We equip hill farms and estates with camera craft for checking fences, stock and troughs by live video.
We need a 3D printed quadcopter with a closed body, which we can fit out for each client and mend ourselves.

1. Volume: 50 a year, built one at a time by one person with hand tools and a soldering iron. The maker is a small 3D printing shop. Its largest printer takes 250 x 210 mm on the bed and 200 mm in height.
2. Cost: no more than 450 euros a craft without its pack, with any tooling written off in the first year.
3. It must use our stock of two-blade 6 x 4 inch propellers (152.4 mm across, 5 mm bore) and three-cell packs (11.1 V, 5,200 mAh, 400 g, XT60 plug). Packs are 130 to 146 mm long and up to 48 x 33 mm in section, swelling included.
4. Flight time: 16 minutes of cruise on one pack, without payload.
5. Mass: at most 1.05 kg ready to fly, without payload.
6. Payload: 100 g of a client's lights, skids or sensors under the body, on M3 screws. With it, full thrust must be at least twice the weight.
7. It must fit a case of 440 x 440 x 150 mm inside, with propellers on.
8. The pack must stay in place in a hard landing of 20 g.
9. Use is in dry weather, 0 to 35 °C. Pack, flight board, radios and camera body must be under cover.
10. The pack is changed in the field without tools. A broken arm is replaced without unsoldering a wire.
11. One action by hand must cut all power.
12. Our ground sets use 868 MHz for control and 5.8 GHz for video. Our flight boards mount on the standard 30.5 mm M3 square.
13. Some clients will want to plug in a second pack in parallel. Its mass counts as payload.

## Design

**A body between four discs**

The propellers and the pack are given, so they set the size. The case would allow shafts up to 287 mm apart. The boards have to sit above the pack, which brings them to the height of the blades, so the body must stand between the discs. From a shaft spacing of 152.4 + 80 = 232 mm, a body 80 mm wide clears them over its whole length. I take 239.5 mm, or 338.68 mm on the diagonal. That leaves 87 mm between the left and right discs and a span of 392 mm. Using the whole case would put the motors 203 mm from the centre instead of 169 mm, and raise the bending at the arm's root by a third for no gain.

The pack could hang under the belly, which would make a lower body. But there it takes the client's mounting place and is the first thing to hit the ground. I put it lengthwise inside, on the floor, with a deck over it for most of the electronics.

**Lift and current**

I budget 950 g ready to fly, of which the pack is 400 g. With payload the craft weighs 1.05 x 9.81 = 10.3 N. A bought 2206 outrunner of 1,900 rpm/V should give about 6 N with this propeller at 14 A, an estimate still to be tested. Four give 24 N, or 2.3 times the weight.

The propeller sits straight on the motor's M5 stud. The motor gives 60 / (2π x 1,900) = 0.0050 N m per ampere, so 0.053 N m at its rated 11 A and 0.068 N m at 14 A, after 0.5 A of idle current. Hovering with payload takes 2.6 N a rotor and about 0.03 N m. Full throttle exceeds the continuous rating and is for short bursts. Two 3 x 8 x 3 ball bearings carry the shaft, and a circlip holds it against the thrust.

Cruise should draw about 15.5 A. Using four fifths of the pack, 5.2 x 0.8 / 15.5 = 0.27 h, or 16 minutes. Full throttle draws 4 x 14 A plus the electronics, about 57 A, through a 60 A connector.

**Arms that plug in**

A frame printed in one with its arms would measure 239.5 + 26 = 265 mm each way over the motor pads, too big for the bed, and one broken arm would scrap it. So the arms are separate, and all four are alike. The frame alone is 234 x 104 mm and fits.

Each arm has a tenon, 13 mm wide and 9.6 mm deep, in a socket on the frame. An M3 screw through the deck draws it up against the socket's roof, and a cross screw draws it against one wall. All the play, 0.4 mm, lies on the other two sides, so the arm doesn't rattle.

At the socket's mouth the moment is 6 N x 104 mm = 0.63 N m. The tenon, less its wire channel, has a second moment of about 500 mm⁴ and 5.7 mm to its outer fibre, which gives 7 MPa. The cable tie's slot, 72 mm from the motor, leaves less: its two side walls alone, at about 170 mm⁴, would see 431 x 4.1 / 170 = 10 MPa. The M3 screw sits 23 mm inside the mouth and holds 630 / 23 = 27 N. Printed ABS breaks at about 30 MPa, provided that the beads run along the arm. So the arm is printed solid, lying on its flat back, which also puts the motor's seat on the bed. Fatigue at the slot's corners isn't in these sums, and a shaken arm has to be tested for it. I choose ABS because PLA softens too early next to a hot motor.

Four speed controllers inside the body would crowd the boards and add heat there. I tape them under the arms, in the propellers' wash and close to the motors. The price is that they are exposed to knocks.

**Holding 400 grams at 20 g**

The bay is 49 mm wide and 33.4 mm high over a 1 mm foam pad, so a swollen pack still slides in from the tail. At 20 g it pushes with 0.4 x 9.81 x 20 = 78 N. Nose first, it bears on a stop 52 mm wide, 3.2 mm thick and 18 mm high. With the push 13.6 mm above the floor, the stop alone would see 12 MPa across its layers, or 15 MPa if a tall pack bears on its top edge; two ribs in front prop it. Tail first, a hook-and-loop strap takes the load to two pegs, 39 N each. The strap's eyes are dropped over the pegs and the deck keeps them there.

The frame is ABS, printed floor down. Gussets carry the sockets and the sockets' roofs bridge, so it needs no supports. Six M3 inserts in the belly take the client's fittings.

The deck is ABS, because the video transmitter gives off 2 W on it. It is printed flat, with its posts, ribs and connector holders standing up.

**Closing the body**

The canopy is 270 mm long. Printed lying, it would need supports under the whole roof; printed standing, it is too tall for the machine. I part it at X = 24.4 mm into shells 144 and 126 mm tall, each printed standing on the joint in two beads of ABS, 1 mm thick. Two 2 mm dowels line them up and four M2 screws hold them to the frame. Air enters by a scoop in the roof and one at each shoulder, where the rear shell stands out past the nose, and leaves by the open tail.

Moulded or thermoformed shells would be smoother. But a 5,000 euro mould adds 100 euros to each of 50 craft, nearly a quarter of the cost aim. That settles printing for every structural piece. The foam pad is laser cut from sheet, and the power board comes from a board house.

**Wires**

Each arm sends an 18 AWG pair and a signal lead inward along a channel that is open below. A cable tie round a saddle in the arm takes their pull. The power board, with four layers of heavy copper, joins two XT60 sockets in the deck's tail to the four arms. The main inlet has 80 A of fuses and the spare its own 40 A. The pack's plug is the only power switch.

The 5 V looms use JST-SH plugs and those with the pack's voltage JST-GH, which don't mate with each other. The GPS sits ahead of the power board under the roof. The 868 MHz whip is clamped at the tail, and the video aerial stands beside the pack's way in.

**Building and mending**

Inserts go in first, then each arm with its motor and controller. Next come the camera, the balance plug's dead socket, the strap's eyes, the deck, the power board and the flight board on its rubber mounts. The canopy follows, then the pack, with the propellers last. To change an arm, take off the canopy and the arm's two screws, free the motor, peel off the controller, cut the tie and draw the arm off its wires.

**Against the brief**

1. Volume and printer: printer met; the longest piece is 234 mm on a 250 mm bed and the tallest 144 mm of 200 mm. Volume not shown: the hours of printing and building are to be added up for 50 a year.
2. Cost: not costed. Printing without tools, four equal arms and bought units serve it, but parts and labour must be priced against the 450 euros before release.
3. Propellers and packs: met, over the whole range of packs. The 5 mm bore fits the M5 stud, the bay of 49 x 33.4 mm takes 48 x 33 mm, and the strap takes 130 to 146 mm.
4. Flight time: not shown; 16 minutes by estimate, with nothing to spare; to be tested. Cruise may draw at most 5.2 x 0.8 x 60 / 16 = 15.6 A.
5. Mass: not shown; the budget of 950 g is 100 g under the limit, and the pieces are to be added up and weighed.
6. Payload: M3 threads provided; thrust 2.3 times the weight by estimate, to be tested.
7. Case: met, at 392 x 392 x 136 mm with the whip standing; that leaves 14 mm of height for a client's fittings below.
8. Landing at 20 g: not shown. The propped stop, the pegs, and the deck with the pack thrown up against it must be worked out; then to be tested by dropping, strap included, as the layers of the frame's ABS bond less well than PLA's.
9. Cover: met; of the camera only the lens looks out, and the open tail lies under a visor. Temperature is to be tested. Craft do get left in hot cars, where PLA would soften, so frame, canopy and camera holder are ABS like the arms; a trial print has to show whether they warp, and holds up the release until it has.
10. Pack and arm changes: met; plug and strap open by hand, and the arm comes off with every joint still soldered.
11. Power cut: met with one pack, by pulling its plug; missed with a second pack, as then two plugs must be pulled. The power board must get one main switch behind both inlets, opened by a single pull; its heat at 57 A has to be worked out.
12. Radios and flight board: met, with an 868 MHz receiver, a 5.8 GHz transmitter and M3 threads on a 30.5 mm square.
13. Second pack: met only for a pack of up to 100 g, its holder and skids included. The capped socket is there, but a second 400 g pack exceeds the payload. Unequally charged packs drive a heavy current into each other, so their voltages must be matched before they are joined. At our pack's weight per Ah, 100 g holds 1.3 Ah, while cruise rises to about 15.5 x (1.05 / 0.95)^1.5 = 18 A: 6.5 x 0.8 / 18 = 0.29 h, at best about a minute more. Question to the buyer: is that enough for these clients, or must payload and thrust grow to take 400 g?

Weak spots that stay open: the main connector has only 3 A in hand at full throttle, so its heating there must be measured before release. The pack has no protection of its own and must be unplugged after each flight, as standby draws about 0.6 A. A pack run flat can burn when next charged, so the main switch must also open by itself at low voltage, but only with the motors disarmed. The free end of the balance lead stops an estimated 6 mm short of a disc, so the strap must hold it down. Its plug is parked as well, in a header of the kind that it meets on the charger, glued to a stand at the frame's tail. The header is wired to nothing, but its pins are live while the plug is in, so their tails are cut flush and sealed in the glue. From a 130 mm pack the lead needs about 55 mm to reach it, which is to be checked on the stock. Five looms need half a twist and must not be crimped mirrored to lie flat. Without skids, the cable ties under the arms clear the ground by 9 mm.

Not yet in the model that follows:

- the main switch, which holds up its release.

design.py (build123d, millimetres) builds the pieces and their assembly, and ends with product, the parts list, where each made piece names the folder of its shop programs. Its other words: bodies: what moves as one, the first standing still; joins: how the copies of a body hold; joints: a tree, each at 0 in the pose drawn; cables: drawn only; order: each copy with the way it comes from, and how far; show: about six seconds of the product at work; in_place: wound, tied or threaded where it sits; yearly: how many are made in a year; spec: the ratings, loads, sizes and flows of such a product; drives: what moves each axis; tools: tool points with their payload; balances: it walks, flies, swims or balances. Part 1 of 3:

FILE: design.py
"""A printed quadcopter with a closed pod. Pieces are drawn in the craft's frame: X forward, Y left, Z up."""

import math

from build123d import *


CRAFT = Rot(0, 0, -90)
FLIP = Rot(180, 0, 0)
UP, DOWN = (Align.CENTER, Align.CENTER, Align.MIN), (Align.CENTER, Align.CENTER, Align.MAX)

# Rotors: heading of the arm, turning sense seen from above (1 is anticlockwise), heading of the blades at rest
DIAGONAL = 338.68
REACH = DIAGONAL / 2
ROTORS = {"front right": (-45, 1, 5), "front left": (45, -1, -43), "rear left": (135, 1, 63), "rear right": (225, -1, -44)}

# Printed holes and fits
M3_CLEAR, M25_CLEAR, M2_CLEAR = 3.4, 2.9, 2.4
M3_INSERT_D, M2_INSERT_D, M3_BOSS_D = 4, 3, 8  # heat-set inserts
M25_PILOT, M2_PILOT = 2, 1.6  # for thread-forming screws
GAP = 0.3  # between printed pieces that slide
GLUE_GAP, LEAD_IN, LAYER = 0.15, 0.4, 0.2

# Canopy
SKIN = 1
FLOOR = 1.4  # the frame's floor, on which the canopy's rim stands
POD_HALF, POD_TOP = 40, FLOOR + 57.5
SPLIT_X = 24.4  # the canopy is longer than a hobby printer's bed, and is parted at the roof's crease
SCOOP_X, VISOR_X, TAIL_X, NOSE_X = -22.4, -78, -120, 150
NOTCH_Z, NOTCH_FRONT_X, NOTCH_FRONT_Z = 26.6, 52, 29  # the cut-outs over the arms
# Rear shell, a row: x, then (half width, height) from the lower edge up to the shoulder ridge and the roof's edge, then the crown's height
SCOOP_SIDE = [(39.6, 22), (37.3, 35), (32, 45.5), (24, 55.3), (14.7, 58.6)]
VISOR_SIDE = [(39.8, 22), (36.8, 34), (30.5, 42.8), (21, 48.6), (10, 51.5)]
WAIST = [
    (SCOOP_X, SCOOP_SIDE, 58.7),
    (1, [(39.2, 22), (37, 36.5), (33.3, 47.2), (25.2, 56.9), (16.3, 58.7)], 58.8),
    (SPLIT_X, [(38.4, 22), (36.4, 38), (34.6, 48.8), (26.5, 58.4), (18, 58.8)], POD_TOP),
]
BACK = [
    (VISOR_X, VISOR_SIDE, 52.2),
    (-50, [(39.8, 22), (37.2, 34.5), (31.3, 44), (22.5, 52.4), (12.5, 55.8)], 58),
    (SCOOP_X, SCOOP_SIDE, 62.5),  # its crown stands over the waist's flat roof: the roof scoop
]
VISOR = [
    (TAIL_X, [(9, 46.8), (8, 47), (7, 47.1), (5.5, 47.3), (3, 47.5)], 47.6),
    (-116, [(15, 46.6), (13.3, 47), (11.5, 47.3), (9, 47.7), (5, 48.1)], 48.3),
    (-110, [(21, 46.6), (18.5, 47.3), (15.5, 47.9), (12, 48.4), (6.5, 48.9)], 49.2),
    (-102, [(27, 46), (24, 47.2), (20.5, 48.2), (15.5, 49.1), (8, 49.8)], 50.1),
    (-94, [(32.5, 43.5), (29.5, 45.4), (25, 47.5), (18.5, 49.2), (9, 50.5)], 50.9),
    (-86, [(37, 37.5), (34, 41.5), (28.5, 45.8), (20.3, 49), (9.5, 51)], 51.5),
    (VISOR_X, VISOR_SIDE, 52.2),
]
# Nose, a row: x, (half width, height) from the chine up to the roof's edge, then the heights of crown and keel
NOSE = [
    (SPLIT_X, [(40, -3), (39.4, 14), (37.4, 29), (34, 42), (27.5, 52), (18, 58.8)], POD_TOP, -5),
    (45, [(39.5, -3), (39, 13), (36.5, 27), (32.2, 39), (25.5, 49), (17, 55.6)], 55.9, -5),
    (65, [(37, -3), (37.2, 12), (34.6, 25), (30, 36), (23.5, 45.5), (15.5, 51.6)], 52.2, -5),
    (85, [(33.5, -3), (34.8, 11), (32.2, 23), (27.6, 33), (21.2, 41.6), (13.5, 47.2)], 48.2, -5),
    (103, [(28.5, -3), (31, 10.5), (29, 21.5), (25, 30.8), (18.8, 38.2), (11.3, 42.6)], 43.8, -5),
    (118, [(22, -3), (26.4, 10), (25.3, 20.5), (21.7, 28.7), (16, 35), (9.3, 38.4)], 39.6, -5),
    (130, [(13.5, -1.5), (20.4, 10), (20.8, 20), (18, 27), (13.1, 32.1), (7.5, 34.8)], 35.9, -4),
    (139, [(8, 3.8), (14.6, 11.5), (16, 20), (14, 25.3), (10.4, 29.4), (6, 31.7)], 32.7, 2),
    (145.5, [(5.5, 9.3), (11, 14.3), (12.2, 20), (10.9, 24.4), (8.2, 27.6), (4.8, 29.4)], 30.3, 8),
    (NOSE_X, [(4.2, 12.5), (7.8, 16.2), (8.7, 20), (7.8, 23.8), (6.1, 26.2), (3.8, 27.8)], 28.6, 11.4),
]
TIP_SKIN, CHIN_X = 1.7, 137.7
CHIN = [(116, 24.5), (122, 21.1), (126, 18.2), (130, 14.9), (133, 12.1), (136, 7.5), (CHIN_X, 0)]  # front of the opening below
LENS_Z, LENS_D, LENS_TIP_X = 20, 14, 154
DOWEL_D, DOWEL_L, DOWEL_Y, DOWEL_Z, DOWEL_BOSS_D = 2, 10, 8, 55, 5.6
# Canopy screws: x, half width of the seat, heading of the screw's axis on the left side
CANOPY_SCREW_Z = 4.8
SIDE_SCREW, NOSE_SCREW = (0, 39.6, 90), (122.5, 22, 60)
SEAT_D, SEAT_T, SPOT_D = 6.4, 2.6, 4.6

# Arm, along X from the craft's centre
ARM_W, ARM_TOP, ARM_UNDER, ROOT_UNDER = 16, 23, 16, 13.4
ARM_BACK_W = 10  # the flat between its rounded edges
TENON_W, TENON_EDGE, TENON_TIP_R = 13, 1.8, 36.8
MOUTH_R, ROOT_END_R, BLADE_R = 65, 88, 102  # socket's mouth; the round root runs out into the flat blade
PAD_D, PAD_T = 26, 5
PAD_RELIEF_D = 7  # for the motor's circlip
TIE_R, TIE_SLOT_L = 97.5, 3.6  # the arched way of a cable tie, whose crown opens a slot in the back
TUNNEL_W, TUNNEL_ROOF, CHANNEL_ROOF = 7.4, 21.6, 17
PIT_R, PIT_PITCH, PIT_COUNT, PIT_Y, PIT_D, PIT_DEPTH = 109, 6.5, 6, 2.8, 1.2, 1  # two rows of small pits in the back
TIE_W, TIE_T, SADDLE_W, SADDLE_UNDER, SADDLE_TOP, SADDLE_EDGE = 2.5, 1, 7, 15.2, 21.2, 2.5  # the tie, and the saddle that it goes round
CROSS_SCREW_R, CROSS_SCREW_Z = 60.5, 19.9
ROOT_SCREW_R = 42

# Battery, three cells of 5200 mAh
VOLTS, CRUISE_AMPS = 11.1, 15.5
BATTERY_L, BATTERY_W, BATTERY_H, BATTERY_TAIL_X, BATTERY_EDGE = 140, 45, 30, -76, 2.5
PACK_WIDEST, PACK_TALLEST = 48, 33  # the greatest pack, swelling included, that the bay takes; the strap takes lengths of 130 to 146
FOAM_T, FOAM_L, FOAM_W, FOAM_CORNER = 1, 130, 42, 4
BATTERY_Z, BATTERY_X = FLOOR + FOAM_T, BATTERY_TAIL_X + BATTERY_L / 2
TAB_W, TAB_T, TAB_STUCK, TAB_FREE = 19, 0.2, 40, 22  # the tape by which the pack is drawn out
STRAP_W, STRAP_T, STRAP_Z, STRAP_BITE, EYE_L = 16, 1.5, 7, 0.2, 12
BUCKLE_Y, BUCKLE_SPAN, BUCKLE_BAR = 10, 7, 2  # its middle, the distance between its two bars, and their thickness

# Frame
WALL, SIDE_Y, SIDE_TOP = 1.6, 35.4, NOTCH_Z - GAP
SIDE_END = [(-68, 0), (-80, 11.5), (-87, SIDE_TOP)]  # the side walls' swept tail edge
SIDE_SLIT_X, SIDE_SLIT = -72, (11, 2.4)
SIDE_VENT = [(-62, 17), (-52, 17), (-57, 23)]
SIDE_WINDOW_X, SIDE_WINDOW = 12, [(-8, 8), (8, 8), (8, 14), (0, 22), (-8, 14)]  # behind the canopy's skirt
SOCKET_W, SOCKET_UNDER, SOCKET_MOUTH_TOP, SOCKET_PLAY = 17.6, 11.4, 24.2, 0.4  # the arms plug into the frame
GUSSET_W, GUSSET_FOOT_R, WEB_W = 12, 51.5, 1.4
FLOOR_TAIL = [(-77, 32), (SIDE_END[0][0], SIDE_Y), (-56, SIDE_Y), (-46, POD_HALF), (SPLIT_X, POD_HALF), (NOTCH_FRONT_X - 1, 38.6), (NOTCH_FRONT_X - 1, 37.6)]
FLOOR_NOSE = [FLOOR_TAIL[-1], (65, 36.1), (85, 33.1), (103, 28.5), (118, 22.3), (128, 15.4), (133.5, 7), (134.5, 0)]  # inside the nose's rim
KERB_T, KERB_TOP, KERB_END_X = 1.2, 5, 112
BAY_HALF, RAIL_TOP, STOP_TOP, STOP_T, STOP_GUSSET = PACK_WIDEST / 2 + 0.5, 6, 18, 3.2, 12
BAY_SKIN, FLARE_L, FLARE_ANGLE = 1.2, 8, 20  # the wall between bay and tenons, and the rails' lead-in
POST_D, DECK_UNDER = 7.2, BATTERY_Z + PACK_TALLEST + 0.4
ROOT_POST = ROOT_SCREW_R * math.cos(math.radians(45))
TAIL_POST_X, TAIL_POST_Y, TAIL_POST_D = -72.4, 29, 5.4
PEG_X, PEG_Y, PEG_L, PEG_W = -58, 29.2, 9, 5  # for the strap's eyes, well ahead of the pack's tail
ACCESSORY_Y = (BAY_HALF + SIDE_Y) / 2
ACCESSORY_HOLES = [(x, s * ACCESSORY_Y) for x in (-48, -14, 14) for s in (1, -1)]  # M3 inserts for skids, lights and camera holders
AERIAL_D, AERIAL_L, AERIAL_AT, CUP_TOP = 6, 34, (-95, 31), 12  # the video aerial is upright under the visor, behind and beside the pack

# Camera, 19 mm micro size with an M12 lens
CAMERA_W, CAMERA_X, CAMERA_L = 19, 121, 14
LENS_THREAD_D, LENS_HOLDER_L, LENS_RING_T, LENS_BACK_X = 12, 8, 2.5, CAMERA_L / 2 + 2
HOLDER_FACE = CAMERA_L / 2 + LENS_HOLDER_L
PLINTH_X, PLINTH_L, PLINTH_W, PLINTH_TOP = 119, 16, 23, 6
HOLDER_T, HOLDER_SCREW_Y = 2, 5.5

# Equipment deck over the battery
DECK_T = 1.6
DECK_TOP = DECK_UNDER + DECK_T
DECK_SIDE = [(82, 14), (46, 14), (33.5, 25), (33.5, 33.2), (21, 33.2), (21, 22.5), (-21, 22.5), (-21, 33.2), (-33.5, 33.2), (-38, 30), (-66, 30), (-69, 33), (-77, 33)]
XT_MOUTHS = [(-118, -3.5), (-110, 14.1)]  # the pack's socket, whose plug stands clear behind the visor, and the spare
XT_FLOOR, XT_WALL, XT_CHEEK_H, XT_LIP = 0.8, 1.4, 6, 1
TONGUE_YS, RIB_T = (-12.5, -21.5), 2  # the edges of the tongue that carries the whip, each with a rib
DECK_LEFT_Y = 23.4
DECK_TAIL = [(-84, DECK_LEFT_Y), (XT_MOUTHS[1][0], DECK_LEFT_Y), (XT_MOUTHS[1][0], 0), (-115.5, 0), (-115.5, TONGUE_YS[1]), (-100, TONGUE_YS[1])]
TAIL_RIBS = {  # the middle of each rib, and its side view
    DECK_LEFT_Y - RIB_T / 2: [(-93, 0), (-93, 6), (-86, 6), (-76, 2.4), (-51, 0)],
    TONGUE_YS[0] - RIB_T / 2: [(-111, 0), (-111, 7), (-64, 7), (-23, 0)],
    TONGUE_YS[1] + RIB_T / 2: [(-111, 0), (-111, 7), (-84, 7), (-69, 4), (-69, 0)],
}
DECK_SCREWS = [(x * ROOT_POST, y * ROOT_POST) for x, y in ((1, -1), (1, 1), (-1, 1), (-1, -1))]
TAIL_SCREWS = [(TAIL_POST_X, s * TAIL_POST_Y) for s in (1, -1)]
STACK_PITCH, STACK_POST_H = 30.5, 3.4  # the standard M3 square of flight boards
STACK_HOLES = [(x * STACK_PITCH / 2, y * STACK_PITCH / 2) for x in (1, -1) for y in (1, -1)]

# Boards
PCB_T, TAPE_L, TAPE_W, TAPE_T = 1.6, 24, 12, 1
POWER_Z = DECK_TOP + STACK_POST_H
POWER_OUTLINE = [(42, 21), (22, 21), (22, 30.5), (6.5, 30.5), (6.5, 23), (-6.5, 23), (-6.5, 30.5), (-22, 30.5), (-22, 25.5), (-36, 25.5), (-40, 29),
                 (-50.5, 29), (-50.5, 3), (-40, -4), (-22, -4), (-22, -30.5), (-6.5, -30.5), (-6.5, -23), (6.5, -23), (6.5, -30.5), (22, -30.5), (22, -21), (42, -21)]
POWER_CORNER, POWER_HOLE_D, POWER_REST = 1.5, 3.2, (-37, 16)
ESC_PAD_Y, ESC_PLUS_X, ESC_MINUS_X, ESC_PAD_HOLE = 27.2, 10.5, 16.5, 1.6
PACK_PAD_X, PACK_PAD_YS, PACK_PAD_HOLE = -46, (7, 13, 19, 25), 2.8  # minus and plus of the pack's socket, plus and minus of the spare
POWER_SOCKETS = {"controller supply": (41, -8), "video supply": (41, -16.5)}  # mouths, facing forward
STANDOFF_M = 3  # both threads, major diameter
STANDOFF_PITCH = 0.5  # thread pitch
STANDOFF_L = 6  # length of the hexagon, the height that it gives
STANDOFF_STUD = 6  # stud length
STANDOFF_AF = 5.5  # width across flats
STANDOFF_DEPTH = 4.5  # female thread depth
GROMMET_D, GROMMET_NECK_D, GROMMET_FLANGE = 6, 4, 1.4
CONTROLLER_W, CONTROLLER_Z = 36, POWER_Z + PCB_T + STANDOFF_L + GROMMET_FLANGE
GPS_W, GPS_X = 26, 68
DISPLAY_L, DISPLAY_W, DISPLAY_X = 26, 20, 90  # writes the flight figures into the video signal, and has no screen
RECEIVER_L, RECEIVER_W, RECEIVER_AT = 28, 13, (-54, -22)
VIDEO_L, VIDEO_W, VIDEO_AT = 30, 16, (-64, -4)
UFL_D, UFL_H = 2.4, 2  # U.FL coax socket
ESC_L, ESC_W, ESC_H, ESC_R, SLEEVE_T = 36, 15, 5, 120.5, 0.3
ESC_Z = ARM_UNDER - TAPE_T - ESC_H / 2

# Wires: 10, 12, 18, 20 and 24 AWG silicone wire, signal pair, 28 AWG, coax
PACK_LEAD_D, MAIN_D, POWER_D, PHASE_D, BALANCE_D, SIGNAL_D, LOOM_D, COAX_D = 5, 4, 2.3, 1.8, 1.2, 1.2, 0.7, 1.1
WIRE_Z, PLUG_TAIL = 15.7, 5.2  # height in the arms' channels, and straight length behind a plug

# Plugs
SH_W, SH_H, SH_DEPTH, SH_WALL, SH_GRIP = 5, 1.9, 3, 0.5, 2  # JST-SH, four ways at 1 mm
SH_BODY, SH_PITCH, SH_GRIP_W, SH_GRIP_H = 4.25, 1, 7, 2.8
GH_W, GH_H, GH_DEPTH, GH_PITCH = 5, 3, 3.2, 1.25  # JST-GH, three ways, on every loom that carries the pack's voltage
GH_BODY, GH_BODY_W, GH_BODY_H = 4.05, 7, 4.25
PINCH = 0.04  # by which plugs are tight in their sockets, and boards in their shrunk sleeves
XT_W, XT_H, XT_BEVEL, XT_PINS, XT_PIN_D, XT_GRIP, XT_NOSE, XT_CUP = 15.6, 8.2, 2.4, 7.2, 3.5, 8.5, 7.4, 2.5  # XT60
XT_RECESS, XT_CAP_L = (5.6, 10, 0.6), 5  # the finger recess in both flats, and the grip of the spare socket's cap
PLUG_AT, PLUG_HEADING, PLUG_ROLL = (-155, -17.5, 36), 249, 115
BALANCE_AT, BALANCE_HEADING, BALANCE_L, BALANCE_H, BALANCE_Y = (-93, -30, 8.5), 270, 12, 7, -5
PARK_DEPTH, PARK_W, PARK_T = 7, 13, 3  # the dead socket that parks the balance plug, and the wall that carries it
PARK_FOOT = [(-68, -25.6), (-99.5, -33), (-99.5, -40), (-86.5, -40), (-68, -34.6)]  # clear of the pack's way in
WHIP_D, WHIP_L, WHIP_LEAN, WHIP_FOOT = 3, 110.6, 28.5, (-112.8, -17, 38.2)
WHIP_BOSS_D, WHIP_BOSS_TOP, WHIP_SLIT, WHIP_SLIT_END = 7, 44.6, 1.6, -94  # a slit clamp under the visor
CLAMP_X, CLAMP_Z, CLAMP_SINK = -109.5, 41.4, 1.2  # its screw

# Motor 2206, from its mounting face
MOTOR_KV, IDLE_AMPS, RATED_AMPS, MOTOR_AMPS = 1900, 0.5, 11, 14  # the propeller draws the last at full throttle
BELL_D, MOTOR_SEAT_Z, STUD_L = 27.9, 20.5, 13
MOTOR_HOLES = [(8, 0), (-8, 0), (0, 9.5), (0, -9.5)]  # standard 16 x 19 M3 cross
FOOT_W, FOOT_T = 5.6, 3
RING_Z, CAP_Z, CAP_TOP_Z = 5.2, 13.4, 18.4
SPOKE_PAIRS, SPOKE_SPREAD, SPOKE_ROOT_W, SPOKE_TIP_W = 4, 36, 1.6, 3.6
STATOR_D, STACK_Z, STACK_H, TEETH, POLES, AIR_GAP = 22, 6.5, 6, 12, 14, 0.25
YOKE_D, TOOTH_W, LEAD_EXIT, LEAD_EXIT_R = 12, 1.6, 135, 8.8
RING_BORE, TUBE_D, TUBE_TOP, SHAFT_D = 25.8, 9.6, 14, 3
BEARING_D, BEARING_W, BEARING_ZS, RACE_D = 8, 3, (1.6, 11), 4.4  # MR83ZZ
CLIP_Z, CLIP_T, CLIP_GROOVE_D = 1, 0.6, 2.3  # DIN 6799

# Propeller 6 x 4 inch. A row: radius, chord, blade angle, thickness
PROP_D, HUB_D, HUB_H, PROP_BORE = 152.4, 13, 7.5, 5
BLADE = [(4, 10, 20, 4.2), (12, 13.5, 25, 2.8), (24, 18.2, 25, 2), (37, 20.4, 22, 1.7), (50, 19.2, 18, 1.4), (63, 15.8, 14.5, 1.2), (PROP_D / 2 - 0.2, 11, 12, 0.9)]
NUT_D, NUT_H, NUT_DEPTH = 9.6, 13, 7


def spot(place, *point):
    return (place * Pos(*point)).position if point else place.position


def mirrored(points):
    return [(-a, b) for a, b in points]


def both_sides(plan):
    """The points of a plan's left side, which ends on the centre line, and on round the right."""
    return [*plan, *[(x, -y) for x, y in plan[-2::-1]]]


def inward(points, depths):
    """The points of a left side, listed from below, each moved into the shell by its depth."""
    moved = []
    for k, ((y, z), depth) in enumerate(zip(points, depths)):
        along = (Vector(points[min(k + 1, len(points) - 1)]) - Vector(points[max(k - 1, 0)])).normalized()
        moved.append((y - depth * along.Y, z + depth * along.X))
    return moved


def curve(points):
    """A spline with evenly spaced knots, so that the sections of a loft match point for point."""
    return Edge.make_spline([Vector(p) for p in points], parameters=list(range(len(points))))


def even(rows, count):
    """Rows at even steps, on curves that pass through the given ones without overshooting: a loft through uneven sections bulges."""
    flat = [(row[0], *(v for point in row[1] for v in point), *row[2:]) for row in rows]
    steps = [max(abs(v - u) for u, v in zip(a, b)) for a, b in zip(flat, flat[1:])]
    rates = [[(v - u) / h for u, v in zip(a, b)] for a, b, h in zip(flat, flat[1:], steps)]
    slopes = [rates[0], *([2 * p * q / (p + q) if p * q > 0 else 0 for p, q in zip(a, b)] for a, b in zip(rates, rates[1:])), rates[-1]]
    out, end = [], 1 + 2 * len(rows[0][1])
    for i in range(count):
        s, k = i * sum(steps) / (count - 1), 0
        while k < len(steps) - 1 and s > steps[k]:
            s, k = s - steps[k], k + 1
        t, h = s / steps[k], steps[k]
        r = [(1 + 2 * t) * (1 - t) ** 2 * a + t * (1 - t) ** 2 * h * p + t * t * (3 - 2 * t) * b + t * t * (t - 1) * h * q
             for a, b, p, q in zip(flat[k], flat[k + 1], slopes[k], slopes[k + 1])]
        out.append((r[0], list(zip(r[1:end:2], r[2:end:2])), *r[end:]))
    return out


def arch(x, side, crown, skirt=False):
    """A section through the rear shell's wall: flanks, shoulders and roof, with or without the skirt below them."""
    inner = [*inward(side, [SKIN] * len(side))[:-1], (side[-1][0], side[-1][1] - SKIN)]
    with BuildSketch(Plane.YZ.offset(x)) as section:
        with BuildLine():
            for half, top in ((side, crown), (inner, crown - SKIN)):
                add(curve([half[-1], (0, top), mirrored(half)[-1]]))
                for points in (half, mirrored(half)):
                    add(curve(points[:-1]))
                    Line(*points[-2:])
            hem = [side[0], *([(POD_HALF, FLOOR), (POD_HALF - SKIN, FLOOR)] if skirt else []), inner[0]]
            Polyline(hem)
            Polyline(mirrored(hem))
        make_face()
    return section.sketch


def nose_section(x, side, crown, keel):
    with BuildSketch(Plane.YZ.offset(x)) as section:
        with BuildLine():
            add([curve(side), curve(mirrored(side))])
            add([curve([side[k], (0, z), mirrored(side)[k]]) for k, z in ((0, keel), (-1, crown))])
        make_face()
    return section.sketch


def hollowed(rows):
    """The rows of the nose's inside, one skin under its slanting surface and thicker toward the tip, and open at both ends."""
    inside, outline = [], lambda row: [(0, row[3]), *row[1], (0, row[2])]
    for k, row in enumerate(rows):
        behind, ahead = rows[max(k - 1, 0)], rows[min(k + 1, len(rows) - 1)]
        wall = SKIN + (TIP_SKIN - SKIN) * max(row[0] - CHIN_X, 0) / (NOSE_X - CHIN_X)
        depths = [wall * min(math.hypot(1, math.dist(p, q) / (ahead[0] - behind[0])), 1.5) for p, q in zip(outline(behind), outline(ahead))]
        inside.append((row[0], inward(outline(row), depths)[1:-1], row[2] - depths[-1], row[3] + depths[0]))
    return inside


def screw_seats(x, half, heading):
    """The planes on which the heads of a pair of canopy screws bear, left and right."""
    return [Plane((x, s * half, CANOPY_SCREW_Z), x_dir=(0, 0, 1), z_dir=Vector(1, 0).rotate(Axis.Z, s * heading)) for s in (1, -1)]


def led_in(d):
    """The first sizes of a hole of that diameter with a lead-in chamfer."""
    return d / 2, d / 2 + LEAD_IN


def dowel_bosses(way):
    """Under the roof, on one side of the canopy's joint"""
    length, top = DOWEL_L / 2 + 2, POD_TOP - SKIN / 2
    with BuildPart() as bosses:
        with BuildSketch(Plane.YZ.offset(SPLIT_X)):
            with Locations((DOWEL_Y, DOWEL_Z), (-DOWEL_Y, DOWEL_Z)):
                Circle(DOWEL_BOSS_D / 2)
                Rectangle(DOWEL_BOSS_D, top - DOWEL_Z, align=(Align.CENTER, Align.MIN))
        extrude(amount=way * length)
        split(bisect_by=Plane((SPLIT_X, 0, top), z_dir=(0.15, 0, 1)), keep=Keep.BOTTOM)  # follows the nose's slope
    return bosses.part


DOWELS = [Plane.YZ.offset(SPLIT_X) * Pos(y, DOWEL_Z) for y in (DOWEL_Y, -DOWEL_Y)]


def make_canopy_rear():
    with BuildPart() as canopy:
        loft([arch(*row, skirt=True) for row in WAIST])
        loft([arch(*row, skirt=True) for row in BACK])
        loft([arch(*row) for row in even(VISOR, 14)])
        with BuildSketch():  # cut away over the rear arms, with an edge bevelled along the sockets
            Polygon((TAIL_X, -45), (-SPLIT_X - 8, -45), (-SPLIT_X, -37), (-SPLIT_X, 37), (-SPLIT_X - 8, 45), (TAIL_X, 45), align=None)
        extrude(amount=NOTCH_Z, mode=Mode.SUBTRACT)
        add(dowel_bosses(-1))
        with Locations(*DOWELS):
            CounterSinkHole(*led_in(DOWEL_D + GAP), DOWEL_L / 2)
        with Locations(*screw_seats(*SIDE_SCREW)):
            Cylinder(SEAT_D / 2, SEAT_T, align=DOWN)
            Cylinder(SPOT_D / 2, SEAT_T, align=UP, mode=Mode.SUBTRACT)
            Hole(M2_CLEAR / 2, SEAT_T)
    return canopy.part


def make_canopy_nose():
    rows = even(NOSE, 18)
    with BuildPart() as room:
        loft([nose_section(*row) for row in hollowed(rows)])
        with BuildSketch():  # blunts the rim where it runs out under the chin
            with BuildLine():
                rim = Spline(both_sides(CHIN))
                Line(rim @ 0, rim @ 1)
            make_face()
        extrude(amount=2 * FLOOR + SKIN, dir=(0, 0, 1))
        with BuildSketch(*[seat.offset(-SEAT_T) for seat in screw_seats(*NOSE_SCREW)]):  # leaves a pad behind each screw
            Circle(SEAT_D / 2)
            Rectangle(CANOPY_SCREW_Z, SEAT_D, align=(Align.MAX, Align.CENTER))
        extrude(amount=2 * SEAT_T, mode=Mode.SUBTRACT)
    with BuildPart() as nose:
        loft([nose_section(*row) for row in rows])
        add(room.part, mode=Mode.SUBTRACT)
        with BuildSketch(Plane.XZ):  # open below, and cut away over the front arms
            Polygon((0, -10), (NOSE_X, -10), (NOSE_X, FLOOR), (NOTCH_FRONT_X, FLOOR), (NOTCH_FRONT_X, NOTCH_FRONT_Z / 2), (NOTCH_FRONT_X - 2, NOTCH_FRONT_Z),
                    (SPLIT_X + 2, NOTCH_Z), (0, NOTCH_Z), align=None)
        extrude(amount=2 * POD_HALF, both=True, mode=Mode.SUBTRACT)
        with Locations(Plane.YZ.offset(NOSE_X) * Pos(0, LENS_Z)):
            Hole(LENS_D / 2 + GAP, 6)
        add(dowel_bosses(1))
        with Locations(*[place * FLIP for place in DOWELS]):
            CounterSinkHole(*led_in(DOWEL_D + GAP + 0.1), DOWEL_L / 2 + 0.6)
        with Locations(*screw_seats(*NOSE_SCREW)):
            Cylinder(SPOT_D / 2, SEAT_T, align=UP, mode=Mode.SUBTRACT)
            Hole(M2_CLEAR / 2, SEAT_T)
    return nose.part


def arm_section(r, under, edge):
    """Across the arm: a flat back with rounded edges that leave the print bed at about 21 degrees, and a belly with edges of that radius."""
    half, back = ARM_W / 2, ARM_BACK_W / 2
    with BuildSketch(Plane.YZ.offset(r)) as section:
        with BuildLine():
            for s in (1, -1):
                TangentArc((s * half, ARM_TOP - 4.4), (s * back, ARM_TOP), tangent=(0, 1))
                Line((s * half, ARM_TOP - 4.4), (s * half, under + edge))
                TangentArc((s * half, under + edge), (s * (half - edge), under), tangent=(0, -1))
            Line((-back, ARM_TOP), (back, ARM_TOP))
            Line((edge - half, under), (half - edge, under))
        make_face()
    return section.sketch


def chamfered_section(r, width, under, top, low_edge, high_edge):
    half = width / 2
    side = [(half - low_edge, under), (half, under + low_edge), (half, top - high_edge), (half - high_edge, top)]
    with BuildSketch(Plane.YZ.offset(r)) as section:
        Polygon(*side, *mirrored(side)[::-1], align=None)
    return section.sketch


def make_arm():
    neck = REACH - PAD_D / 2 - 1
    with BuildPart() as arm:
        root, blade = (ROOT_UNDER, 4), (ARM_UNDER, 1.6)
        loft([arm_section(MOUTH_R, *root), arm_section(ROOT_END_R, *root), arm_section(BLADE_R, *blade),
              arm_section(neck - 6, *blade), arm_section(neck + 2, ARM_TOP - PAD_T, 0.4), arm_section(neck + 6, ARM_TOP - PAD_T, 0.4)], ruled=True)
        with Locations((REACH, 0, ARM_TOP)):
            Cylinder(PAD_D / 2, PAD_T, align=DOWN)
        # The tenon ends in a point, which leads it into the socket and clears the battery bay
        extrude(chamfered_section(MOUTH_R, TENON_W, ROOT_UNDER, ARM_TOP, TENON_EDGE, TENON_EDGE), amount=TENON_TIP_R + 2 - MOUTH_R)
        with Locations((TENON_TIP_R, 0, ARM_TOP)):
            for s in (1, -1):
                Box(TENON_W * 2, TENON_W, ARM_TOP, rotation=(0, 0, s * 45), align=(Align.CENTER, Align.MIN if s > 0 else Align.MAX, Align.MAX), mode=Mode.SUBTRACT)
        # Wire way: arched along the root and lower under the cross screw; open below, so that the arm comes off with the wires still soldered
        with BuildSketch(Plane.YZ.offset(MOUTH_R + 2)) as tunnel:
            Rectangle(TUNNEL_W, TUNNEL_ROOF, align=(Align.CENTER, Align.MIN))
            fillet(tunnel.vertices().group_by(Axis.Y)[-1], 3)
        extrude(amount=ROOT_END_R - MOUTH_R, mode=Mode.SUBTRACT)
        with BuildSketch(Plane.XY.offset(CHANNEL_ROOF)):
            Rectangle(BLADE_R, TUNNEL_W, align=(Align.MIN, Align.CENTER))
            with Locations((ROOT_SCREW_R + 8, 0)):
                Rectangle(ROOT_SCREW_R, ARM_W, align=(Align.MAX, Align.CENTER))
        extrude(amount=-CHANNEL_ROOF, mode=Mode.SUBTRACT)
        # A tie binds the speed controller's leads to a saddle, and so keeps them in the channel and their pull off its tape
        with BuildSketch(Plane.YZ.offset(TIE_R)) as way:
            Rectangle(SADDLE_W + 3 * TIE_T, SADDLE_TOP + 3 * TIE_T, align=(Align.CENTER, Align.MIN))
            fillet(way.vertices().group_by(Axis.Y)[-1], SADDLE_EDGE + 1.5 * TIE_T)
        extrude(amount=TIE_SLOT_L / 2, both=True, mode=Mode.SUBTRACT)
        with BuildSketch(Plane.YZ.offset(TIE_R) * Pos(0, SADDLE_UNDER)) as saddle:
            Rectangle(SADDLE_W, SADDLE_TOP - SADDLE_UNDER, align=(Align.CENTER, Align.MIN))
            fillet(saddle.vertices().group_by(Axis.Y)[-1], SADDLE_EDGE)
        extrude(amount=TIE_SLOT_L / 2, both=True)
        # The pits are blind, so that the speed controller's tape sticks all over to one flat face
        with Locations(*[(PIT_R + k * PIT_PITCH, y, ARM_TOP) for k in range(PIT_COUNT) for y in (PIT_Y, -PIT_Y)]):
            Hole(PIT_D / 2, PIT_DEPTH)
        with Locations((REACH, 0, ARM_TOP)):
            Hole(PAD_RELIEF_D / 2)
            with Locations(*MOTOR_HOLES):
                Hole(M3_CLEAR / 2)
        with Locations((ROOT_SCREW_R, 0, ARM_TOP)):
            CounterSinkHole(*led_in(M3_INSERT_D), ARM_TOP - CHANNEL_ROOF)
        with Locations(*[Pos(CROSS_SCREW_R, s * TENON_W / 2, CROSS_SCREW_Z) * Rot(-90 * s, 0, 0) for s in (1, -1)]):  # takes the cross screw from either side
            CounterSinkHole(*led_in(M25_PILOT), TENON_W / 2)
    return arm.part


def socket_section(r, top, edge, width=SOCKET_W):
    """Across a socket: shoulders rounded by edge, and a belly that leans in to the gusset."""
    with BuildSketch(Plane.YZ.offset(r)) as section:
        with Locations((0, SOCKET_UNDER)):
            Rectangle(width, top - SOCKET_UNDER, align=(Align.CENTER, Align.MIN))
        chamfer(section.vertices().group_by(Axis.Y)[0], (width - GUSSET_W) / 2)
        fillet(section.vertices().group_by(Axis.Y)[-1], edge)
    return section.sketch


def frame_corner():
    """The front left socket with its gusset and deck post, and the room that it leaves for the arm's tenon."""
    inner = SPLIT_X + GAP
    with BuildPart() as socket:
        loft([socket_section(MOUTH_R, SOCKET_MOUTH_TOP, 3.6, ARM_W + 0.4), socket_section(MOUTH_R - 2, SOCKET_MOUTH_TOP + 0.6, 3.6),
              socket_section(CROSS_SCREW_R - 6, SIDE_TOP, 3), socket_section(BAY_HALF, SIDE_TOP, 3)], ruled=True)
        with BuildSketch(Plane.XZ):
            Polygon((BAY_HALF, 0), (GUSSET_FOOT_R, 0), (MOUTH_R, SOCKET_UNDER), (BAY_HALF, SOCKET_UNDER), align=None)
        extrude(amount=GUSSET_W / 2, both=True)
        with Locations((ROOT_SCREW_R, 0, ARM_TOP)):
            Cylinder(POST_D / 2, DECK_UNDER - ARM_TOP, align=UP)
    with BuildPart() as room:
        # The screws draw the tenon against the roof and one wall; all its play lies on the other two sides
        bore = lambda r, more: Pos(0, -SOCKET_PLAY / 2) * chamfered_section(
            r, TENON_W + SOCKET_PLAY + 2 * more, ROOT_UNDER - SOCKET_PLAY - more, ARM_TOP + more, TENON_EDGE, TENON_EDGE - GAP)
        loft([bore(BAY_HALF, 0), bore(MOUTH_R - LEAD_IN, 0), bore(MOUTH_R, LEAD_IN)], ruled=True)
        with Locations((ROOT_SCREW_R, 0, ARM_TOP)):
            Cylinder(M3_CLEAR / 2, DECK_UNDER - ARM_TOP, align=UP)
        # The hole starts as a gap, a slot and a tapering square, so that the roof closes round it in short bridges
        roof, side = Plane.XY.offset(ARM_TOP) * Pos(ROOT_SCREW_R, 0), M3_CLEAR + 0.2
        for layers, width in ((1, SOCKET_W), (2, side)):
            with BuildSketch(roof):
                with Locations(Rot(0, 0, -45) * Pos(-side / 2 - 0.8, 0)):
                    Rectangle(SOCKET_W, width, align=(Align.MIN, Align.CENTER))
                Rectangle(9, SOCKET_W - 2.8, mode=Mode.INTERSECT)
            extrude(amount=layers * LAYER)
        with BuildSketch(roof * Pos(0, 0, 2 * LAYER)):
            Rectangle(side, side, rotation=45)
        extrude(amount=SIDE_TOP - ARM_TOP - 2 * LAYER, taper=12)
        with Locations(Plane.XZ * Pos(CROSS_SCREW_R, CROSS_SCREW_Z)):  # on the side that faces the craft's middle
            Cylinder(M25_CLEAR / 2, SOCKET_W / 2, align=DOWN)
    with BuildPart() as web:  # fills the sharp corner between socket and side wall
        flank = [(0, GUSSET_W), (SOCKET_UNDER, GUSSET_W), (SOCKET_UNDER + (SOCKET_W - GUSSET_W) / 2, SOCKET_W), (ARM_TOP, SOCKET_W), (SIDE_TOP - 1, SOCKET_W - 2)]
        with BuildSketch(Plane.XZ.offset(-SIDE_Y)):
            Polygon((SIDE_Y + 6, 0), *[(SIDE_Y + width / math.sqrt(2) + WEB_W, z) for z, width in flank], (SIDE_Y + 6, SIDE_TOP - 1), align=None)
        extrude(amount=WEB_W + 0.3, dir=(0, 1, 0))
    quadrant = lambda x, y: Pos(x, y, 0) * Box(MOUTH_R, MOUTH_R, MOUTH_R, align=Align.MIN)
    turn = Rot(0, 0, ROTORS["front left"][0])
    return ((turn * socket.part) & quadrant(inner, BAY_HALF)) + web.part, (turn * room.part) & quadrant(inner, BAY_HALF + BAY_SKIN)


def four_corners(shape):
    front = [shape, mirror(shape, Plane.XZ)]
    return front + [mirror(one, Plane.YZ) for one in front]


def floor_outline():
    with BuildSketch() as outline:
        with BuildLine():
            Polyline(*FLOOR_TAIL[::-1], *[(x, -y) for x, y in FLOOR_TAIL])
            Spline(both_sides(FLOOR_NOSE))
        make_face()
    return outline.sketch


ACCESSORIES = [Pos(hole) * FLIP for hole in ACCESSORY_HOLES]


def make_frame():
    socket, room = frame_corner()
    stop_x, tail_x = BATTERY_TAIL_X + BATTERY_L, FLOOR_TAIL[0][0]
    with BuildPart() as frame:
        extrude(floor_outline(), amount=FLOOR, dir=(0, 0, 1))
        with BuildSketch():  # kerb that guides the nose
            kerb = [(x, y - GAP) for x, y in FLOOR_NOSE if x < KERB_END_X]
            for s in (1, -1):
                with BuildLine():
                    outer, inner = ([(x, s * (y - t)) for x, y in kerb] for t in (0, KERB_T))
                    Spline(outer)
                    Spline(inner)
                    Line(outer[0], inner[0])
                    Line(outer[-1], inner[-1])
                make_face()
        extrude(amount=KERB_TOP)
        with BuildSketch(Plane.XZ.offset(SIDE_Y - WALL), Plane.XZ.offset(-SIDE_Y)):  # side walls, with outlets for the cooling air
            with BuildLine():
                ThreePointArc(SIDE_END)
                Polyline(SIDE_END[0], (NOTCH_FRONT_X + 3, 0), (NOTCH_FRONT_X + 3, KERB_TOP), (NOTCH_FRONT_X - 4, SIDE_TOP), SIDE_END[-1])
            make_face()
            with Locations((SIDE_SLIT_X, SIDE_TOP - SIDE_SLIT[0] / 2 - 4)):
                SlotOverall(*SIDE_SLIT, rotation=90, mode=Mode.SUBTRACT)
            Polygon(*SIDE_VENT, align=None, mode=Mode.SUBTRACT)
            with Locations((SIDE_WINDOW_X, 0), (-SIDE_WINDOW_X, 0)):
                Polygon(*SIDE_WINDOW, align=None, mode=Mode.SUBTRACT)
        extrude(amount=WALL)
        # Battery bay: a closed floor, two rails that flare at its mouth, a ramp onto the pad and a stop in front
        rail = [(stop_x, BAY_HALF), (tail_x + FLARE_L, BAY_HALF), (tail_x, BAY_HALF + FLARE_L * math.tan(math.radians(FLARE_ANGLE)))]
        with BuildSketch() as rails:
            Polygon(*[(x, y + WALL) for x, y in rail], *rail[::-1], align=None)
            mirror(rails.sketch, Plane.XZ)
        extrude(amount=RAIL_TOP, dir=(0, 0, 1))
        with BuildSketch(Plane.XZ):
            pad_x, lip = BATTERY_X - FOAM_L / 2 - GAP, BATTERY_Z - LAYER
            Polygon((tail_x, 0), (pad_x, 0), (pad_x, lip), (pad_x - 1, lip), (tail_x, FLOOR), align=None)
        extrude(amount=FOAM_W / 2, both=True)
        with Locations(*[(stop_x, s * (BAY_HALF + WALL / 2), 0) for s in (1, -1)]):
            Box(stop_x - ROOT_POST, WALL, STOP_TOP, align=(Align.MAX, Align.CENTER, Align.MIN))
        with Locations((stop_x + STOP_T / 2, 0, 0)):
            Box(STOP_T, 2 * (BAY_HALF + WALL), STOP_TOP, align=UP)
        # Pegs for the strap: its eyes are dropped over them, and the deck keeps them on
        with Locations(*[(PEG_X, s * ACCESSORY_Y, 0) for s in (1, -1)]):
            Box(PEG_L + 3, SIDE_Y - BAY_HALF - WALL, STRAP_Z, align=UP)
        with BuildSketch():
            with Locations((PEG_X, PEG_Y), (PEG_X, -PEG_Y)):
                SlotOverall(PEG_L, PEG_W)
        extrude(amount=DECK_UNDER - GAP)
        chamfer(frame.edges().filter_by_position(Axis.Z, DECK_UNDER - 2 * GAP, DECK_UNDER), 2 * LEAD_IN)
        # Posts for the deck's tail, slim where the strap passes, and braced to the side walls
        with Locations(*TAIL_SCREWS):
            Cylinder(TAIL_POST_D / 2, DECK_UNDER, align=UP)
            with Locations((0, 0, STRAP_Z + STRAP_W + 1)):
                Cone(TAIL_POST_D / 2, M3_BOSS_D / 2, 2, align=UP)
            with Locations((0, 0, DECK_UNDER)):
                Cylinder(M3_BOSS_D / 2, DECK_UNDER - STRAP_Z - STRAP_W - 3, align=DOWN)
        with Locations(*[(TAIL_POST_X, s * (SIDE_Y + TAIL_POST_Y) / 2, SIDE_TOP - WALL) for s in (1, -1)]):
            Box(POST_D / 2, SIDE_Y - TAIL_POST_Y - WALL, WALL, align=UP)
        with Locations(*[(x, y, DECK_UNDER) for x, y in TAIL_SCREWS]):
            CounterSinkHole(*led_in(M3_INSERT_D), 6)
        # The video aerial's cup, on a bar from the left post
        with Locations((AERIAL_AT[0], AERIAL_AT[1] - 1, 0)):
            Box(TAIL_POST_X - AERIAL_AT[0], TAIL_POST_D - 1, RAIL_TOP, align=(Align.MIN, Align.CENTER, Align.MIN))
        with Locations((*AERIAL_AT, CUP_TOP)):
            Cylinder(AERIAL_D / 2 + GLUE_GAP + WALL, CUP_TOP, align=DOWN)
            CounterSinkHole(*led_in(AERIAL_D + 2 * GLUE_GAP), CUP_TOP - FLOOR)
        # The stand for the balance plug's dead socket, on the right
        with BuildSketch():
            Polygon(*PARK_FOOT, align=None)
        extrude(amount=RAIL_TOP, dir=(0, 0, 1))
        with Locations((BALANCE_AT[0], BALANCE_AT[1] - PARK_DEPTH, 0)):
            Box(PARK_W, PARK_T, BALANCE_AT[2] + BALANCE_H, align=(Align.CENTER, Align.MAX, Align.MIN))
        add(four_corners(socket))
        add(four_corners(room), mode=Mode.SUBTRACT)
        # Bosses for the canopy's screws, and the camera's plinth
        seats = [seat.offset(-SEAT_T) for pair in (SIDE_SCREW, NOSE_SCREW) for seat in screw_seats(*pair)]
        with Locations(*[seat * Pos(-CANOPY_SCREW_Z, 0) for seat in seats]):
            Box(CANOPY_SCREW_Z + SEAT_D / 2, SEAT_D, 6, align=(Align.MIN, Align.CENTER, Align.MAX))
        with Locations(*seats):
            Cylinder(M2_INSERT_D / 2, 6, align=DOWN, mode=Mode.SUBTRACT)
            Cone(*led_in(M2_INSERT_D), LEAD_IN, align=DOWN, mode=Mode.SUBTRACT)
        with Locations((PLINTH_X, 0, 0)):
            Box(PLINTH_L, PLINTH_W, PLINTH_TOP, align=UP)
        with BuildSketch(*[Plane.XZ.offset(s * (DISPLAY_W / 2 + 1.5)) for s in (1, -1)]):  # ribs from the plinth, which rise to prop the stop
            Polygon((stop_x, 0), (PLINTH_X, 0), (PLINTH_X, FLOOR + 2), (stop_x + STOP_GUSSET, FLOOR + 2), (stop_x + STOP_T, STOP_TOP), (stop_x, STOP_TOP), align=None)
        extrude(amount=WALL / 2, both=True)
        with Locations(*[(PLINTH_X, s * HOLDER_SCREW_Y, PLINTH_TOP) for s in (1, -1)]):
            CounterSinkHole(*led_in(M2_INSERT_D), PLINTH_TOP - FLOOR)
        # Bosses for the belly's inserts, which are melted in from below
        with Locations(*ACCESSORY_HOLES):
            Box(M3_BOSS_D + 1, SIDE_Y - BAY_HALF - WALL, RAIL_TOP, align=UP)
        with Locations(*ACCESSORIES):
            CounterSinkHole(*led_in(M3_INSERT_D), RAIL_TOP)
    return frame.part


def xt_section(less):
    """The XT60's outline, keyed by two bevelled corners on the side of its minus."""
    with BuildSketch(Plane.YZ) as section:
        Rectangle(XT_W - 2 * less, XT_H - 2 * less)
        chamfer(section.vertices().group_by(Axis.X)[0], XT_BEVEL - 0.6 * less)
    return section.sketch


def socket_holder():
    """The holder of an XT60 socket, and the room in it. The socket is pushed in, leads first, against a shoulder that takes the plug's push;
    epoxy fills the seat, the socket's recess and the window under it, and so keys it against the pull."""
    length, low = XT_GRIP + XT_NOSE, XT_H / 2 + GLUE_GAP + XT_FLOOR
    with BuildPart() as holder:
        with Locations((0, 0, -low)):
            Box(length + XT_WALL, XT_W + 2 * (GLUE_GAP + XT_WALL), XT_CHEEK_H, align=(Align.MIN, Align.CENTER, Align.MIN))
        extrude(Pos(XT_NOSE, 0, 0) * xt_section(-GLUE_GAP - XT_WALL), amount=XT_GRIP + XT_WALL, dir=(1, 0, 0))
    with BuildPart() as room:
        extrude(xt_section(-GLUE_GAP), amount=length, dir=(1, 0, 0))
        with BuildSketch(Plane.YZ * Pos(0, XT_H / 2 + GLUE_GAP)):  # open above, between two lips that hold the socket down
            left, right = XT_W / 2 + GLUE_GAP, XT_BEVEL - XT_W / 2
            Polygon((right, 0), (left, 0), (left - XT_LIP, XT_LIP), (left - XT_LIP, XT_WALL), (right, XT_WALL), align=None)
        extrude(amount=length, dir=(1, 0, 0))
        with BuildSketch(Plane.YZ.offset(length)):
            SlotCenterToCenter(XT_PINS, MAIN_D + 1.6)
        extrude(amount=XT_WALL)
        with Locations((XT_NOSE + XT_GRIP / 2, 0, 0)):
            Box(4, 8, XT_H, align=DOWN)
    return holder.part, room.part


WHIP = Pos(WHIP_FOOT) * Rot(0, -WHIP_LEAN, 0)
CLAMP_SCREW = Pos(CLAMP_X, TONGUE_YS[1] + CLAMP_SINK, CLAMP_Z) * Rot(90, 0, 0)
XT_Z = DECK_UNDER + XT_FLOOR + GLUE_GAP + XT_H / 2
XT_SOCKETS = [Pos(*XT_MOUTHS[0], XT_Z), Pos(*XT_MOUTHS[1], XT_Z) * FLIP]  # both plus pins lie inward


def make_deck():
    with BuildPart() as deck:
        with BuildSketch(Plane.XY.offset(DECK_UNDER)) as plan:
            Polygon(*DECK_SIDE, *DECK_TAIL, *[(x, -y) for x, y in DECK_SIDE[::-1]], align=None)
            fillet(plan.vertices(), 2.5)
            RectangleRounded(STACK_PITCH - 10, STACK_PITCH, 4, mode=Mode.SUBTRACT)  # lets air under the power board
            with Locations((STACK_PITCH + 4, 0)):
                RectangleRounded(20, 18, 4, mode=Mode.SUBTRACT)
            with Locations(*DECK_SCREWS, *TAIL_SCREWS):
                Circle(M3_CLEAR / 2, mode=Mode.SUBTRACT)
        extrude(amount=DECK_T)
        with Locations(*[(x, y, POWER_Z) for x, y in STACK_HOLES]):
            Cylinder(M3_BOSS_D / 2, STACK_POST_H, align=DOWN)
            CounterSinkHole(*led_in(M3_INSERT_D), STACK_POST_H + DECK_T)
        with Locations(*[(STACK_PITCH / 2 + 3, s * 12.5, DECK_TOP) for s in (1, -1)]):  # ribs on the deck's overhang, behind the GPS
            Box(GPS_X - GPS_W / 2 - STACK_PITCH / 2 - 4, WALL, 2.4, align=(Align.MIN, Align.CENTER, Align.MIN))
        with Locations((*POWER_REST, POWER_Z)):  # under the power board's tail
            Cylinder(2, STACK_POST_H, align=DOWN)
        for y, rib in TAIL_RIBS.items():
            with BuildSketch(Plane.XZ.offset(-y) * Pos(0, DECK_TOP)):
                Polygon(*rib, align=None)
            extrude(amount=RIB_T / 2, both=True)
        # The whip's clamp: the coax is laid into the slit from above, the tube is stood on the bore's shoulder, and the screw draws the slit shut
        with Locations(WHIP):
            Cylinder(WHIP_BOSS_D / 2, 24)
        with Locations((WHIP_FOOT[0] - 2, WHIP_FOOT[1], DECK_UNDER)):
            Box(CLAMP_X - WHIP_FOOT[0] + 6, TONGUE_YS[0] - TONGUE_YS[1], WHIP_BOSS_TOP - DECK_UNDER, align=(Align.MIN, Align.CENTER, Align.MIN))
        split(bisect_by=Plane.XY.offset(WHIP_BOSS_TOP), keep=Keep.BOTTOM)
        for shape, mode in zip(socket_holder(), (Mode.ADD, Mode.SUBTRACT)):
            add([Pos(*XT_MOUTHS[0], XT_Z) * shape, Pos(*XT_MOUTHS[1], XT_Z) * shape.mirror(Plane.XZ)], mode=mode)
        with Locations(WHIP):
            Cylinder(WHIP_D / 2, WHIP_L, align=UP, mode=Mode.SUBTRACT)
            with Locations((0, 0, (WHIP_BOSS_TOP - WHIP_FOOT[2]) / math.cos(math.radians(WHIP_LEAN)))):
                Cone(WHIP_D / 2, WHIP_D / 2 + 2 * LEAD_IN, 4 * LEAD_IN + 1, mode=Mode.SUBTRACT)
        with BuildSketch(Plane.XZ.offset(-WHIP_FOOT[1])):
            back = [tuple(spot(WHIP, -WHIP_SLIT / 2, 0, z))[::2] for z in (12, -4)]
            Polygon(*back, *[(WHIP_SLIT_END, z) for _, z in back[::-1]], align=None)
        extrude(amount=WHIP_SLIT / 2, both=True, mode=Mode.SUBTRACT)
        with Locations(CLAMP_SCREW):
            Cylinder(SPOT_D / 2, 2 * CLAMP_SINK, align=UP, mode=Mode.SUBTRACT)
            Cylinder(M2_CLEAR / 2, WHIP_FOOT[1] - TONGUE_YS[1] - CLAMP_SINK, align=DOWN, mode=Mode.SUBTRACT)
            Cylinder(M2_PILOT / 2, 10, align=DOWN, mode=Mode.SUBTRACT)
        split(bisect_by=Plane.XY.offset(DECK_UNDER))
    return deck.part


def make_camera_holder():
    with BuildPart() as holder:
        with Locations((PLINTH_X, 0, PLINTH_TOP)):
            Box(PLINTH_L, CAMERA_W + 2 * HOLDER_T, HOLDER_T, align=UP)
        with BuildSketch(Plane.XZ.offset(CAMERA_W / 2), Plane.XZ.offset(-CAMERA_W / 2 - HOLDER_T)) as cheek:
            with Locations((CAMERA_X, LENS_Z)):
                Circle(4.5)
            with Locations((PLINTH_X, PLINTH_TOP + HOLDER_T / 2)):
                Rectangle(PLINTH_L, HOLDER_T)
            make_hull(cheek.edges())
            with Locations((CAMERA_X, LENS_Z)):
                Circle(M2_CLEAR / 2, mode=Mode.SUBTRACT)
        extrude(amount=HOLDER_T)
        with Locations(*[(PLINTH_X, s * HOLDER_SCREW_Y, PLINTH_TOP + HOLDER_T) for s in (1, -1)]):
            Hole(M2_CLEAR / 2, HOLDER_T)
    return holder.part


def make_battery_pad():
    with BuildPart() as pad:
        with BuildSketch():
            RectangleRounded(FOAM_L, FOAM_W, FOAM_CORNER)
        extrude(amount=FOAM_T)
    return pad.part


def make_power_board():
    with BuildPart() as board:
        with BuildSketch() as plan:
            Polygon(*POWER_OUTLINE, align=None)
            fillet(plan.vertices(), POWER_CORNER)
            with Locations(*STACK_HOLES):
                Circle(POWER_HOLE_D / 2, mode=Mode.SUBTRACT)
            with Locations(*[(a * x, b * ESC_PAD_Y) for x in (ESC_PLUS_X, ESC_MINUS_X) for a in (1, -1) for b in (1, -1)]):
                Circle(ESC_PAD_HOLE / 2, mode=Mode.SUBTRACT)
            with Locations(*[(PACK_PAD_X, y) for y in PACK_PAD_YS]):
                Circle(PACK_PAD_HOLE / 2, mode=Mode.SUBTRACT)
        extrude(amount=PCB_T)
    return board.part


# Bought units


def make_motor_base():
    with BuildPart() as base:
        with BuildSketch():
            Rectangle(PAD_D, FOOT_W)
            Rectangle(FOOT_W, PAD_D)
            Circle(PAD_D / 2 - 0.1, mode=Mode.INTERSECT)
            Circle(TUBE_D / 2 + 1)
        extrude(amount=FOOT_T)
        with BuildSketch(Plane.XY.offset(FOOT_T)):  # guard ring under the bell
            Circle(PAD_D / 2 - 0.1)
            Circle(PAD_D / 2 - 1.6, mode=Mode.SUBTRACT)
        extrude(amount=RING_Z - FOOT_T - 0.4)
        Cylinder(TUBE_D / 2 + 0.5, STACK_Z, align=UP)
        Cylinder(TUBE_D / 2, TUBE_TOP, align=UP)
        Hole(BEARING_D / 2 - 0.7)
        Cylinder(BEARING_D / 2, BEARING_ZS[0] + BEARING_W, align=UP, mode=Mode.SUBTRACT)
        with Locations((0, 0, BEARING_ZS[1])):
            Cylinder(BEARING_D / 2, BEARING_W, align=UP, mode=Mode.SUBTRACT)
        with Locations(*MOTOR_HOLES):
            Cylinder(1.5, FOOT_T, align=UP, mode=Mode.SUBTRACT)
    return base.part


def make_motor_stack():
    with BuildPart() as stack:
        with BuildSketch(Plane.XY.offset(STACK_Z)):
            Circle(STATOR_D / 2)
            Circle(STATOR_D / 2 - 0.8, mode=Mode.SUBTRACT)
            with PolarLocations(STATOR_D / 2, TEETH, 180 / TEETH):  # slot mouths
                Rectangle(3, 1.2, mode=Mode.SUBTRACT)
            Circle(YOKE_D / 2)
            with PolarLocations((STATOR_D + YOKE_D) / 4 - 0.4, TEETH):
                Rectangle((STATOR_D - YOKE_D) / 2, TOOTH_W)
            Circle(TUBE_D / 2, mode=Mode.SUBTRACT)
        extrude(amount=STACK_H)
    return stack.part

def make_motor_windings():
    """Twelve coils, the ring of their links, and the sleeved joints from which the three leads leave."""
    inner, outer = YOKE_D / 2 + 0.2, STATOR_D / 2 - 1.1
    with BuildPart() as coil:
        with BuildSketch(Plane.YZ.offset(inner) * Pos(0, STACK_Z + STACK_H / 2)):
            RectangleRounded(3, STACK_H + 2.4, 1.2)
        with BuildSketch(Plane.YZ.offset(outer) * Pos(0, STACK_Z + STACK_H / 2)):
            RectangleRounded(4.4, STACK_H + 3, 1.4)
        loft()
        with Locations((0, 0, STACK_Z)):
            Box(STATOR_D, TOOTH_W, STACK_H, align=UP, mode=Mode.SUBTRACT)
    with BuildPart() as windings:
        with PolarLocations(0, TEETH):
            add(coil.part)
        with BuildSketch(Plane.XY.offset(STACK_Z - 2)):
            Circle(outer - 1.2)
            Circle(inner + 1, mode=Mode.SUBTRACT)
        extrude(amount=1.2)
        with PolarLocations(LEAD_EXIT_R - 0.8, 1, LEAD_EXIT):
            with Locations((0, 0, 0.6)):
                Box(1.6, 5.6, STACK_Z - 2.4, align=UP)
    return windings.part


def make_motor_magnets():
    """Fourteen arcs on the glue film that holds them in the ring."""
    with BuildPart() as magnets:
        with BuildSketch(Plane.XY.offset(STACK_Z - 0.5)):
            Circle(RING_BORE / 2 - 0.2)
            with PolarLocations(RING_BORE / 2, POLES):
                Rectangle(5, 1.2, mode=Mode.SUBTRACT)
            Circle(STATOR_D / 2 + AIR_GAP, mode=Mode.SUBTRACT)
            add(Circle(RING_BORE / 2, mode=Mode.PRIVATE) - Circle(RING_BORE / 2 - 0.3, mode=Mode.PRIVATE))
        extrude(amount=STACK_H + 1)
    return magnets.part


def make_motor_shaft():
    with BuildPart() as shaft:
        with Locations((0, 0, 0.2)):
            Cylinder(SHAFT_D / 2, MOTOR_SEAT_Z - 1.2, align=UP)
        with Locations((0, 0, CLIP_Z)):
            Cylinder(SHAFT_D / 2, CLIP_T, align=UP, mode=Mode.SUBTRACT)
            Cylinder(CLIP_GROOVE_D / 2, CLIP_T, align=UP)
    return shaft.part


def make_motor_circlip():
    with BuildPart() as clip:
        with BuildSketch(Plane.XY.offset(CLIP_Z)):
            Circle(2.1)
            Circle(CLIP_GROOVE_D / 2, mode=Mode.SUBTRACT)
            Rectangle(3, CLIP_GROOVE_D - 0.4, align=(Align.MIN, Align.CENTER), mode=Mode.SUBTRACT)
        extrude(amount=CLIP_T)
    return clip.part


def make_bearing_ring(bore, outside):
    with BuildPart() as ring:
        Cylinder(outside / 2, BEARING_W, align=UP)
        Hole(bore / 2)
        chamfer(ring.edges().filter_by(GeomType.CIRCLE), 0.1)
    return ring.part


def make_motor_ring():
    with BuildPart() as ring:
        with BuildSketch(Plane.XY.offset(RING_Z)):
            Circle(BELL_D / 2)
            Circle(RING_BORE / 2, mode=Mode.SUBTRACT)
        extrude(amount=CAP_Z - RING_Z)
    return ring.part


def make_motor_cap():
    """The bell's top: a cone of fan spokes in pairs, the propeller's seat and its M5 stud."""
    rim, hub = BELL_D / 2, 7
    with BuildPart() as cap:
        with BuildSketch(Plane.XZ):
            Polygon((0, TUBE_TOP), (RACE_D / 2, TUBE_TOP), (RACE_D / 2, CAP_TOP_Z - 3), (hub - 1, CAP_TOP_Z - 2.2), (rim - 2, CAP_Z + 0.2), (rim - 2, CAP_Z),
                    (rim, CAP_Z), (rim, CAP_Z + 0.4), (rim - 0.6, CAP_Z + 1), (hub + 1, CAP_TOP_Z), (5.5, CAP_TOP_Z), (5.5, MOTOR_SEAT_Z),
                    (2.5, MOTOR_SEAT_Z), (2.5, MOTOR_SEAT_Z + STUD_L - 0.5), (2, MOTOR_SEAT_Z + STUD_L), (0, MOTOR_SEAT_Z + STUD_L), align=None)
        revolve(axis=Axis.Z)
        with BuildSketch(Plane.XY.offset(CAP_Z)):  # air windows
            Circle(rim - 1.2)
            Circle(hub, mode=Mode.SUBTRACT)
            for start in (SPOKE_SPREAD / 2, -SPOKE_SPREAD / 2):
                with PolarLocations(0, SPOKE_PAIRS, start):  # each spoke widens toward the rim
                    Polygon((hub - 1, SPOKE_ROOT_W / 2), (hub - 1, -SPOKE_ROOT_W / 2), (rim, -SPOKE_TIP_W / 2), (rim, SPOKE_TIP_W / 2), align=None, mode=Mode.SUBTRACT)
        extrude(amount=CAP_TOP_Z - CAP_Z, mode=Mode.SUBTRACT)
        Cylinder(SHAFT_D / 2, MOTOR_SEAT_Z - 1, align=UP, mode=Mode.SUBTRACT)
    return cap.part


def blade_section(r, chord, angle, thick, sense):
    """A cambered aerofoil whose raised edge leads in the turning sense."""
    upper = [(0.5, 0), (0.42, 0.42), (0.2, 0.75), (-0.15, 0.6), (-0.5, -0.05)]
    lower = [(-0.5, -0.25), (-0.15, -0.2), (0.2, -0.25), (0.42, -0.26), (0.5, 0)]
    upper, lower = ([Vector(sense * u * chord, v * thick).rotate(Axis.Z, sense * angle) + (0, HUB_H / 2) for u, v in side] for side in (upper, lower))
    with BuildSketch(Plane.YZ.offset(r)) as section:
        with BuildLine():
            Spline(upper)
            Line(upper[-1], lower[0])
            Spline(lower)
        make_face()
    return section.sketch


def make_propeller(sense):
    with BuildPart() as blade:
        loft([blade_section(*row, sense) for row in BLADE])
    with BuildPart() as propeller:
        Cylinder(HUB_D / 2, HUB_H, align=UP)
        with PolarLocations(0, 2):
            add(blade.part)
        Hole(PROP_BORE / 2 + 0.025)  # fits the M5 stud
    return propeller.part
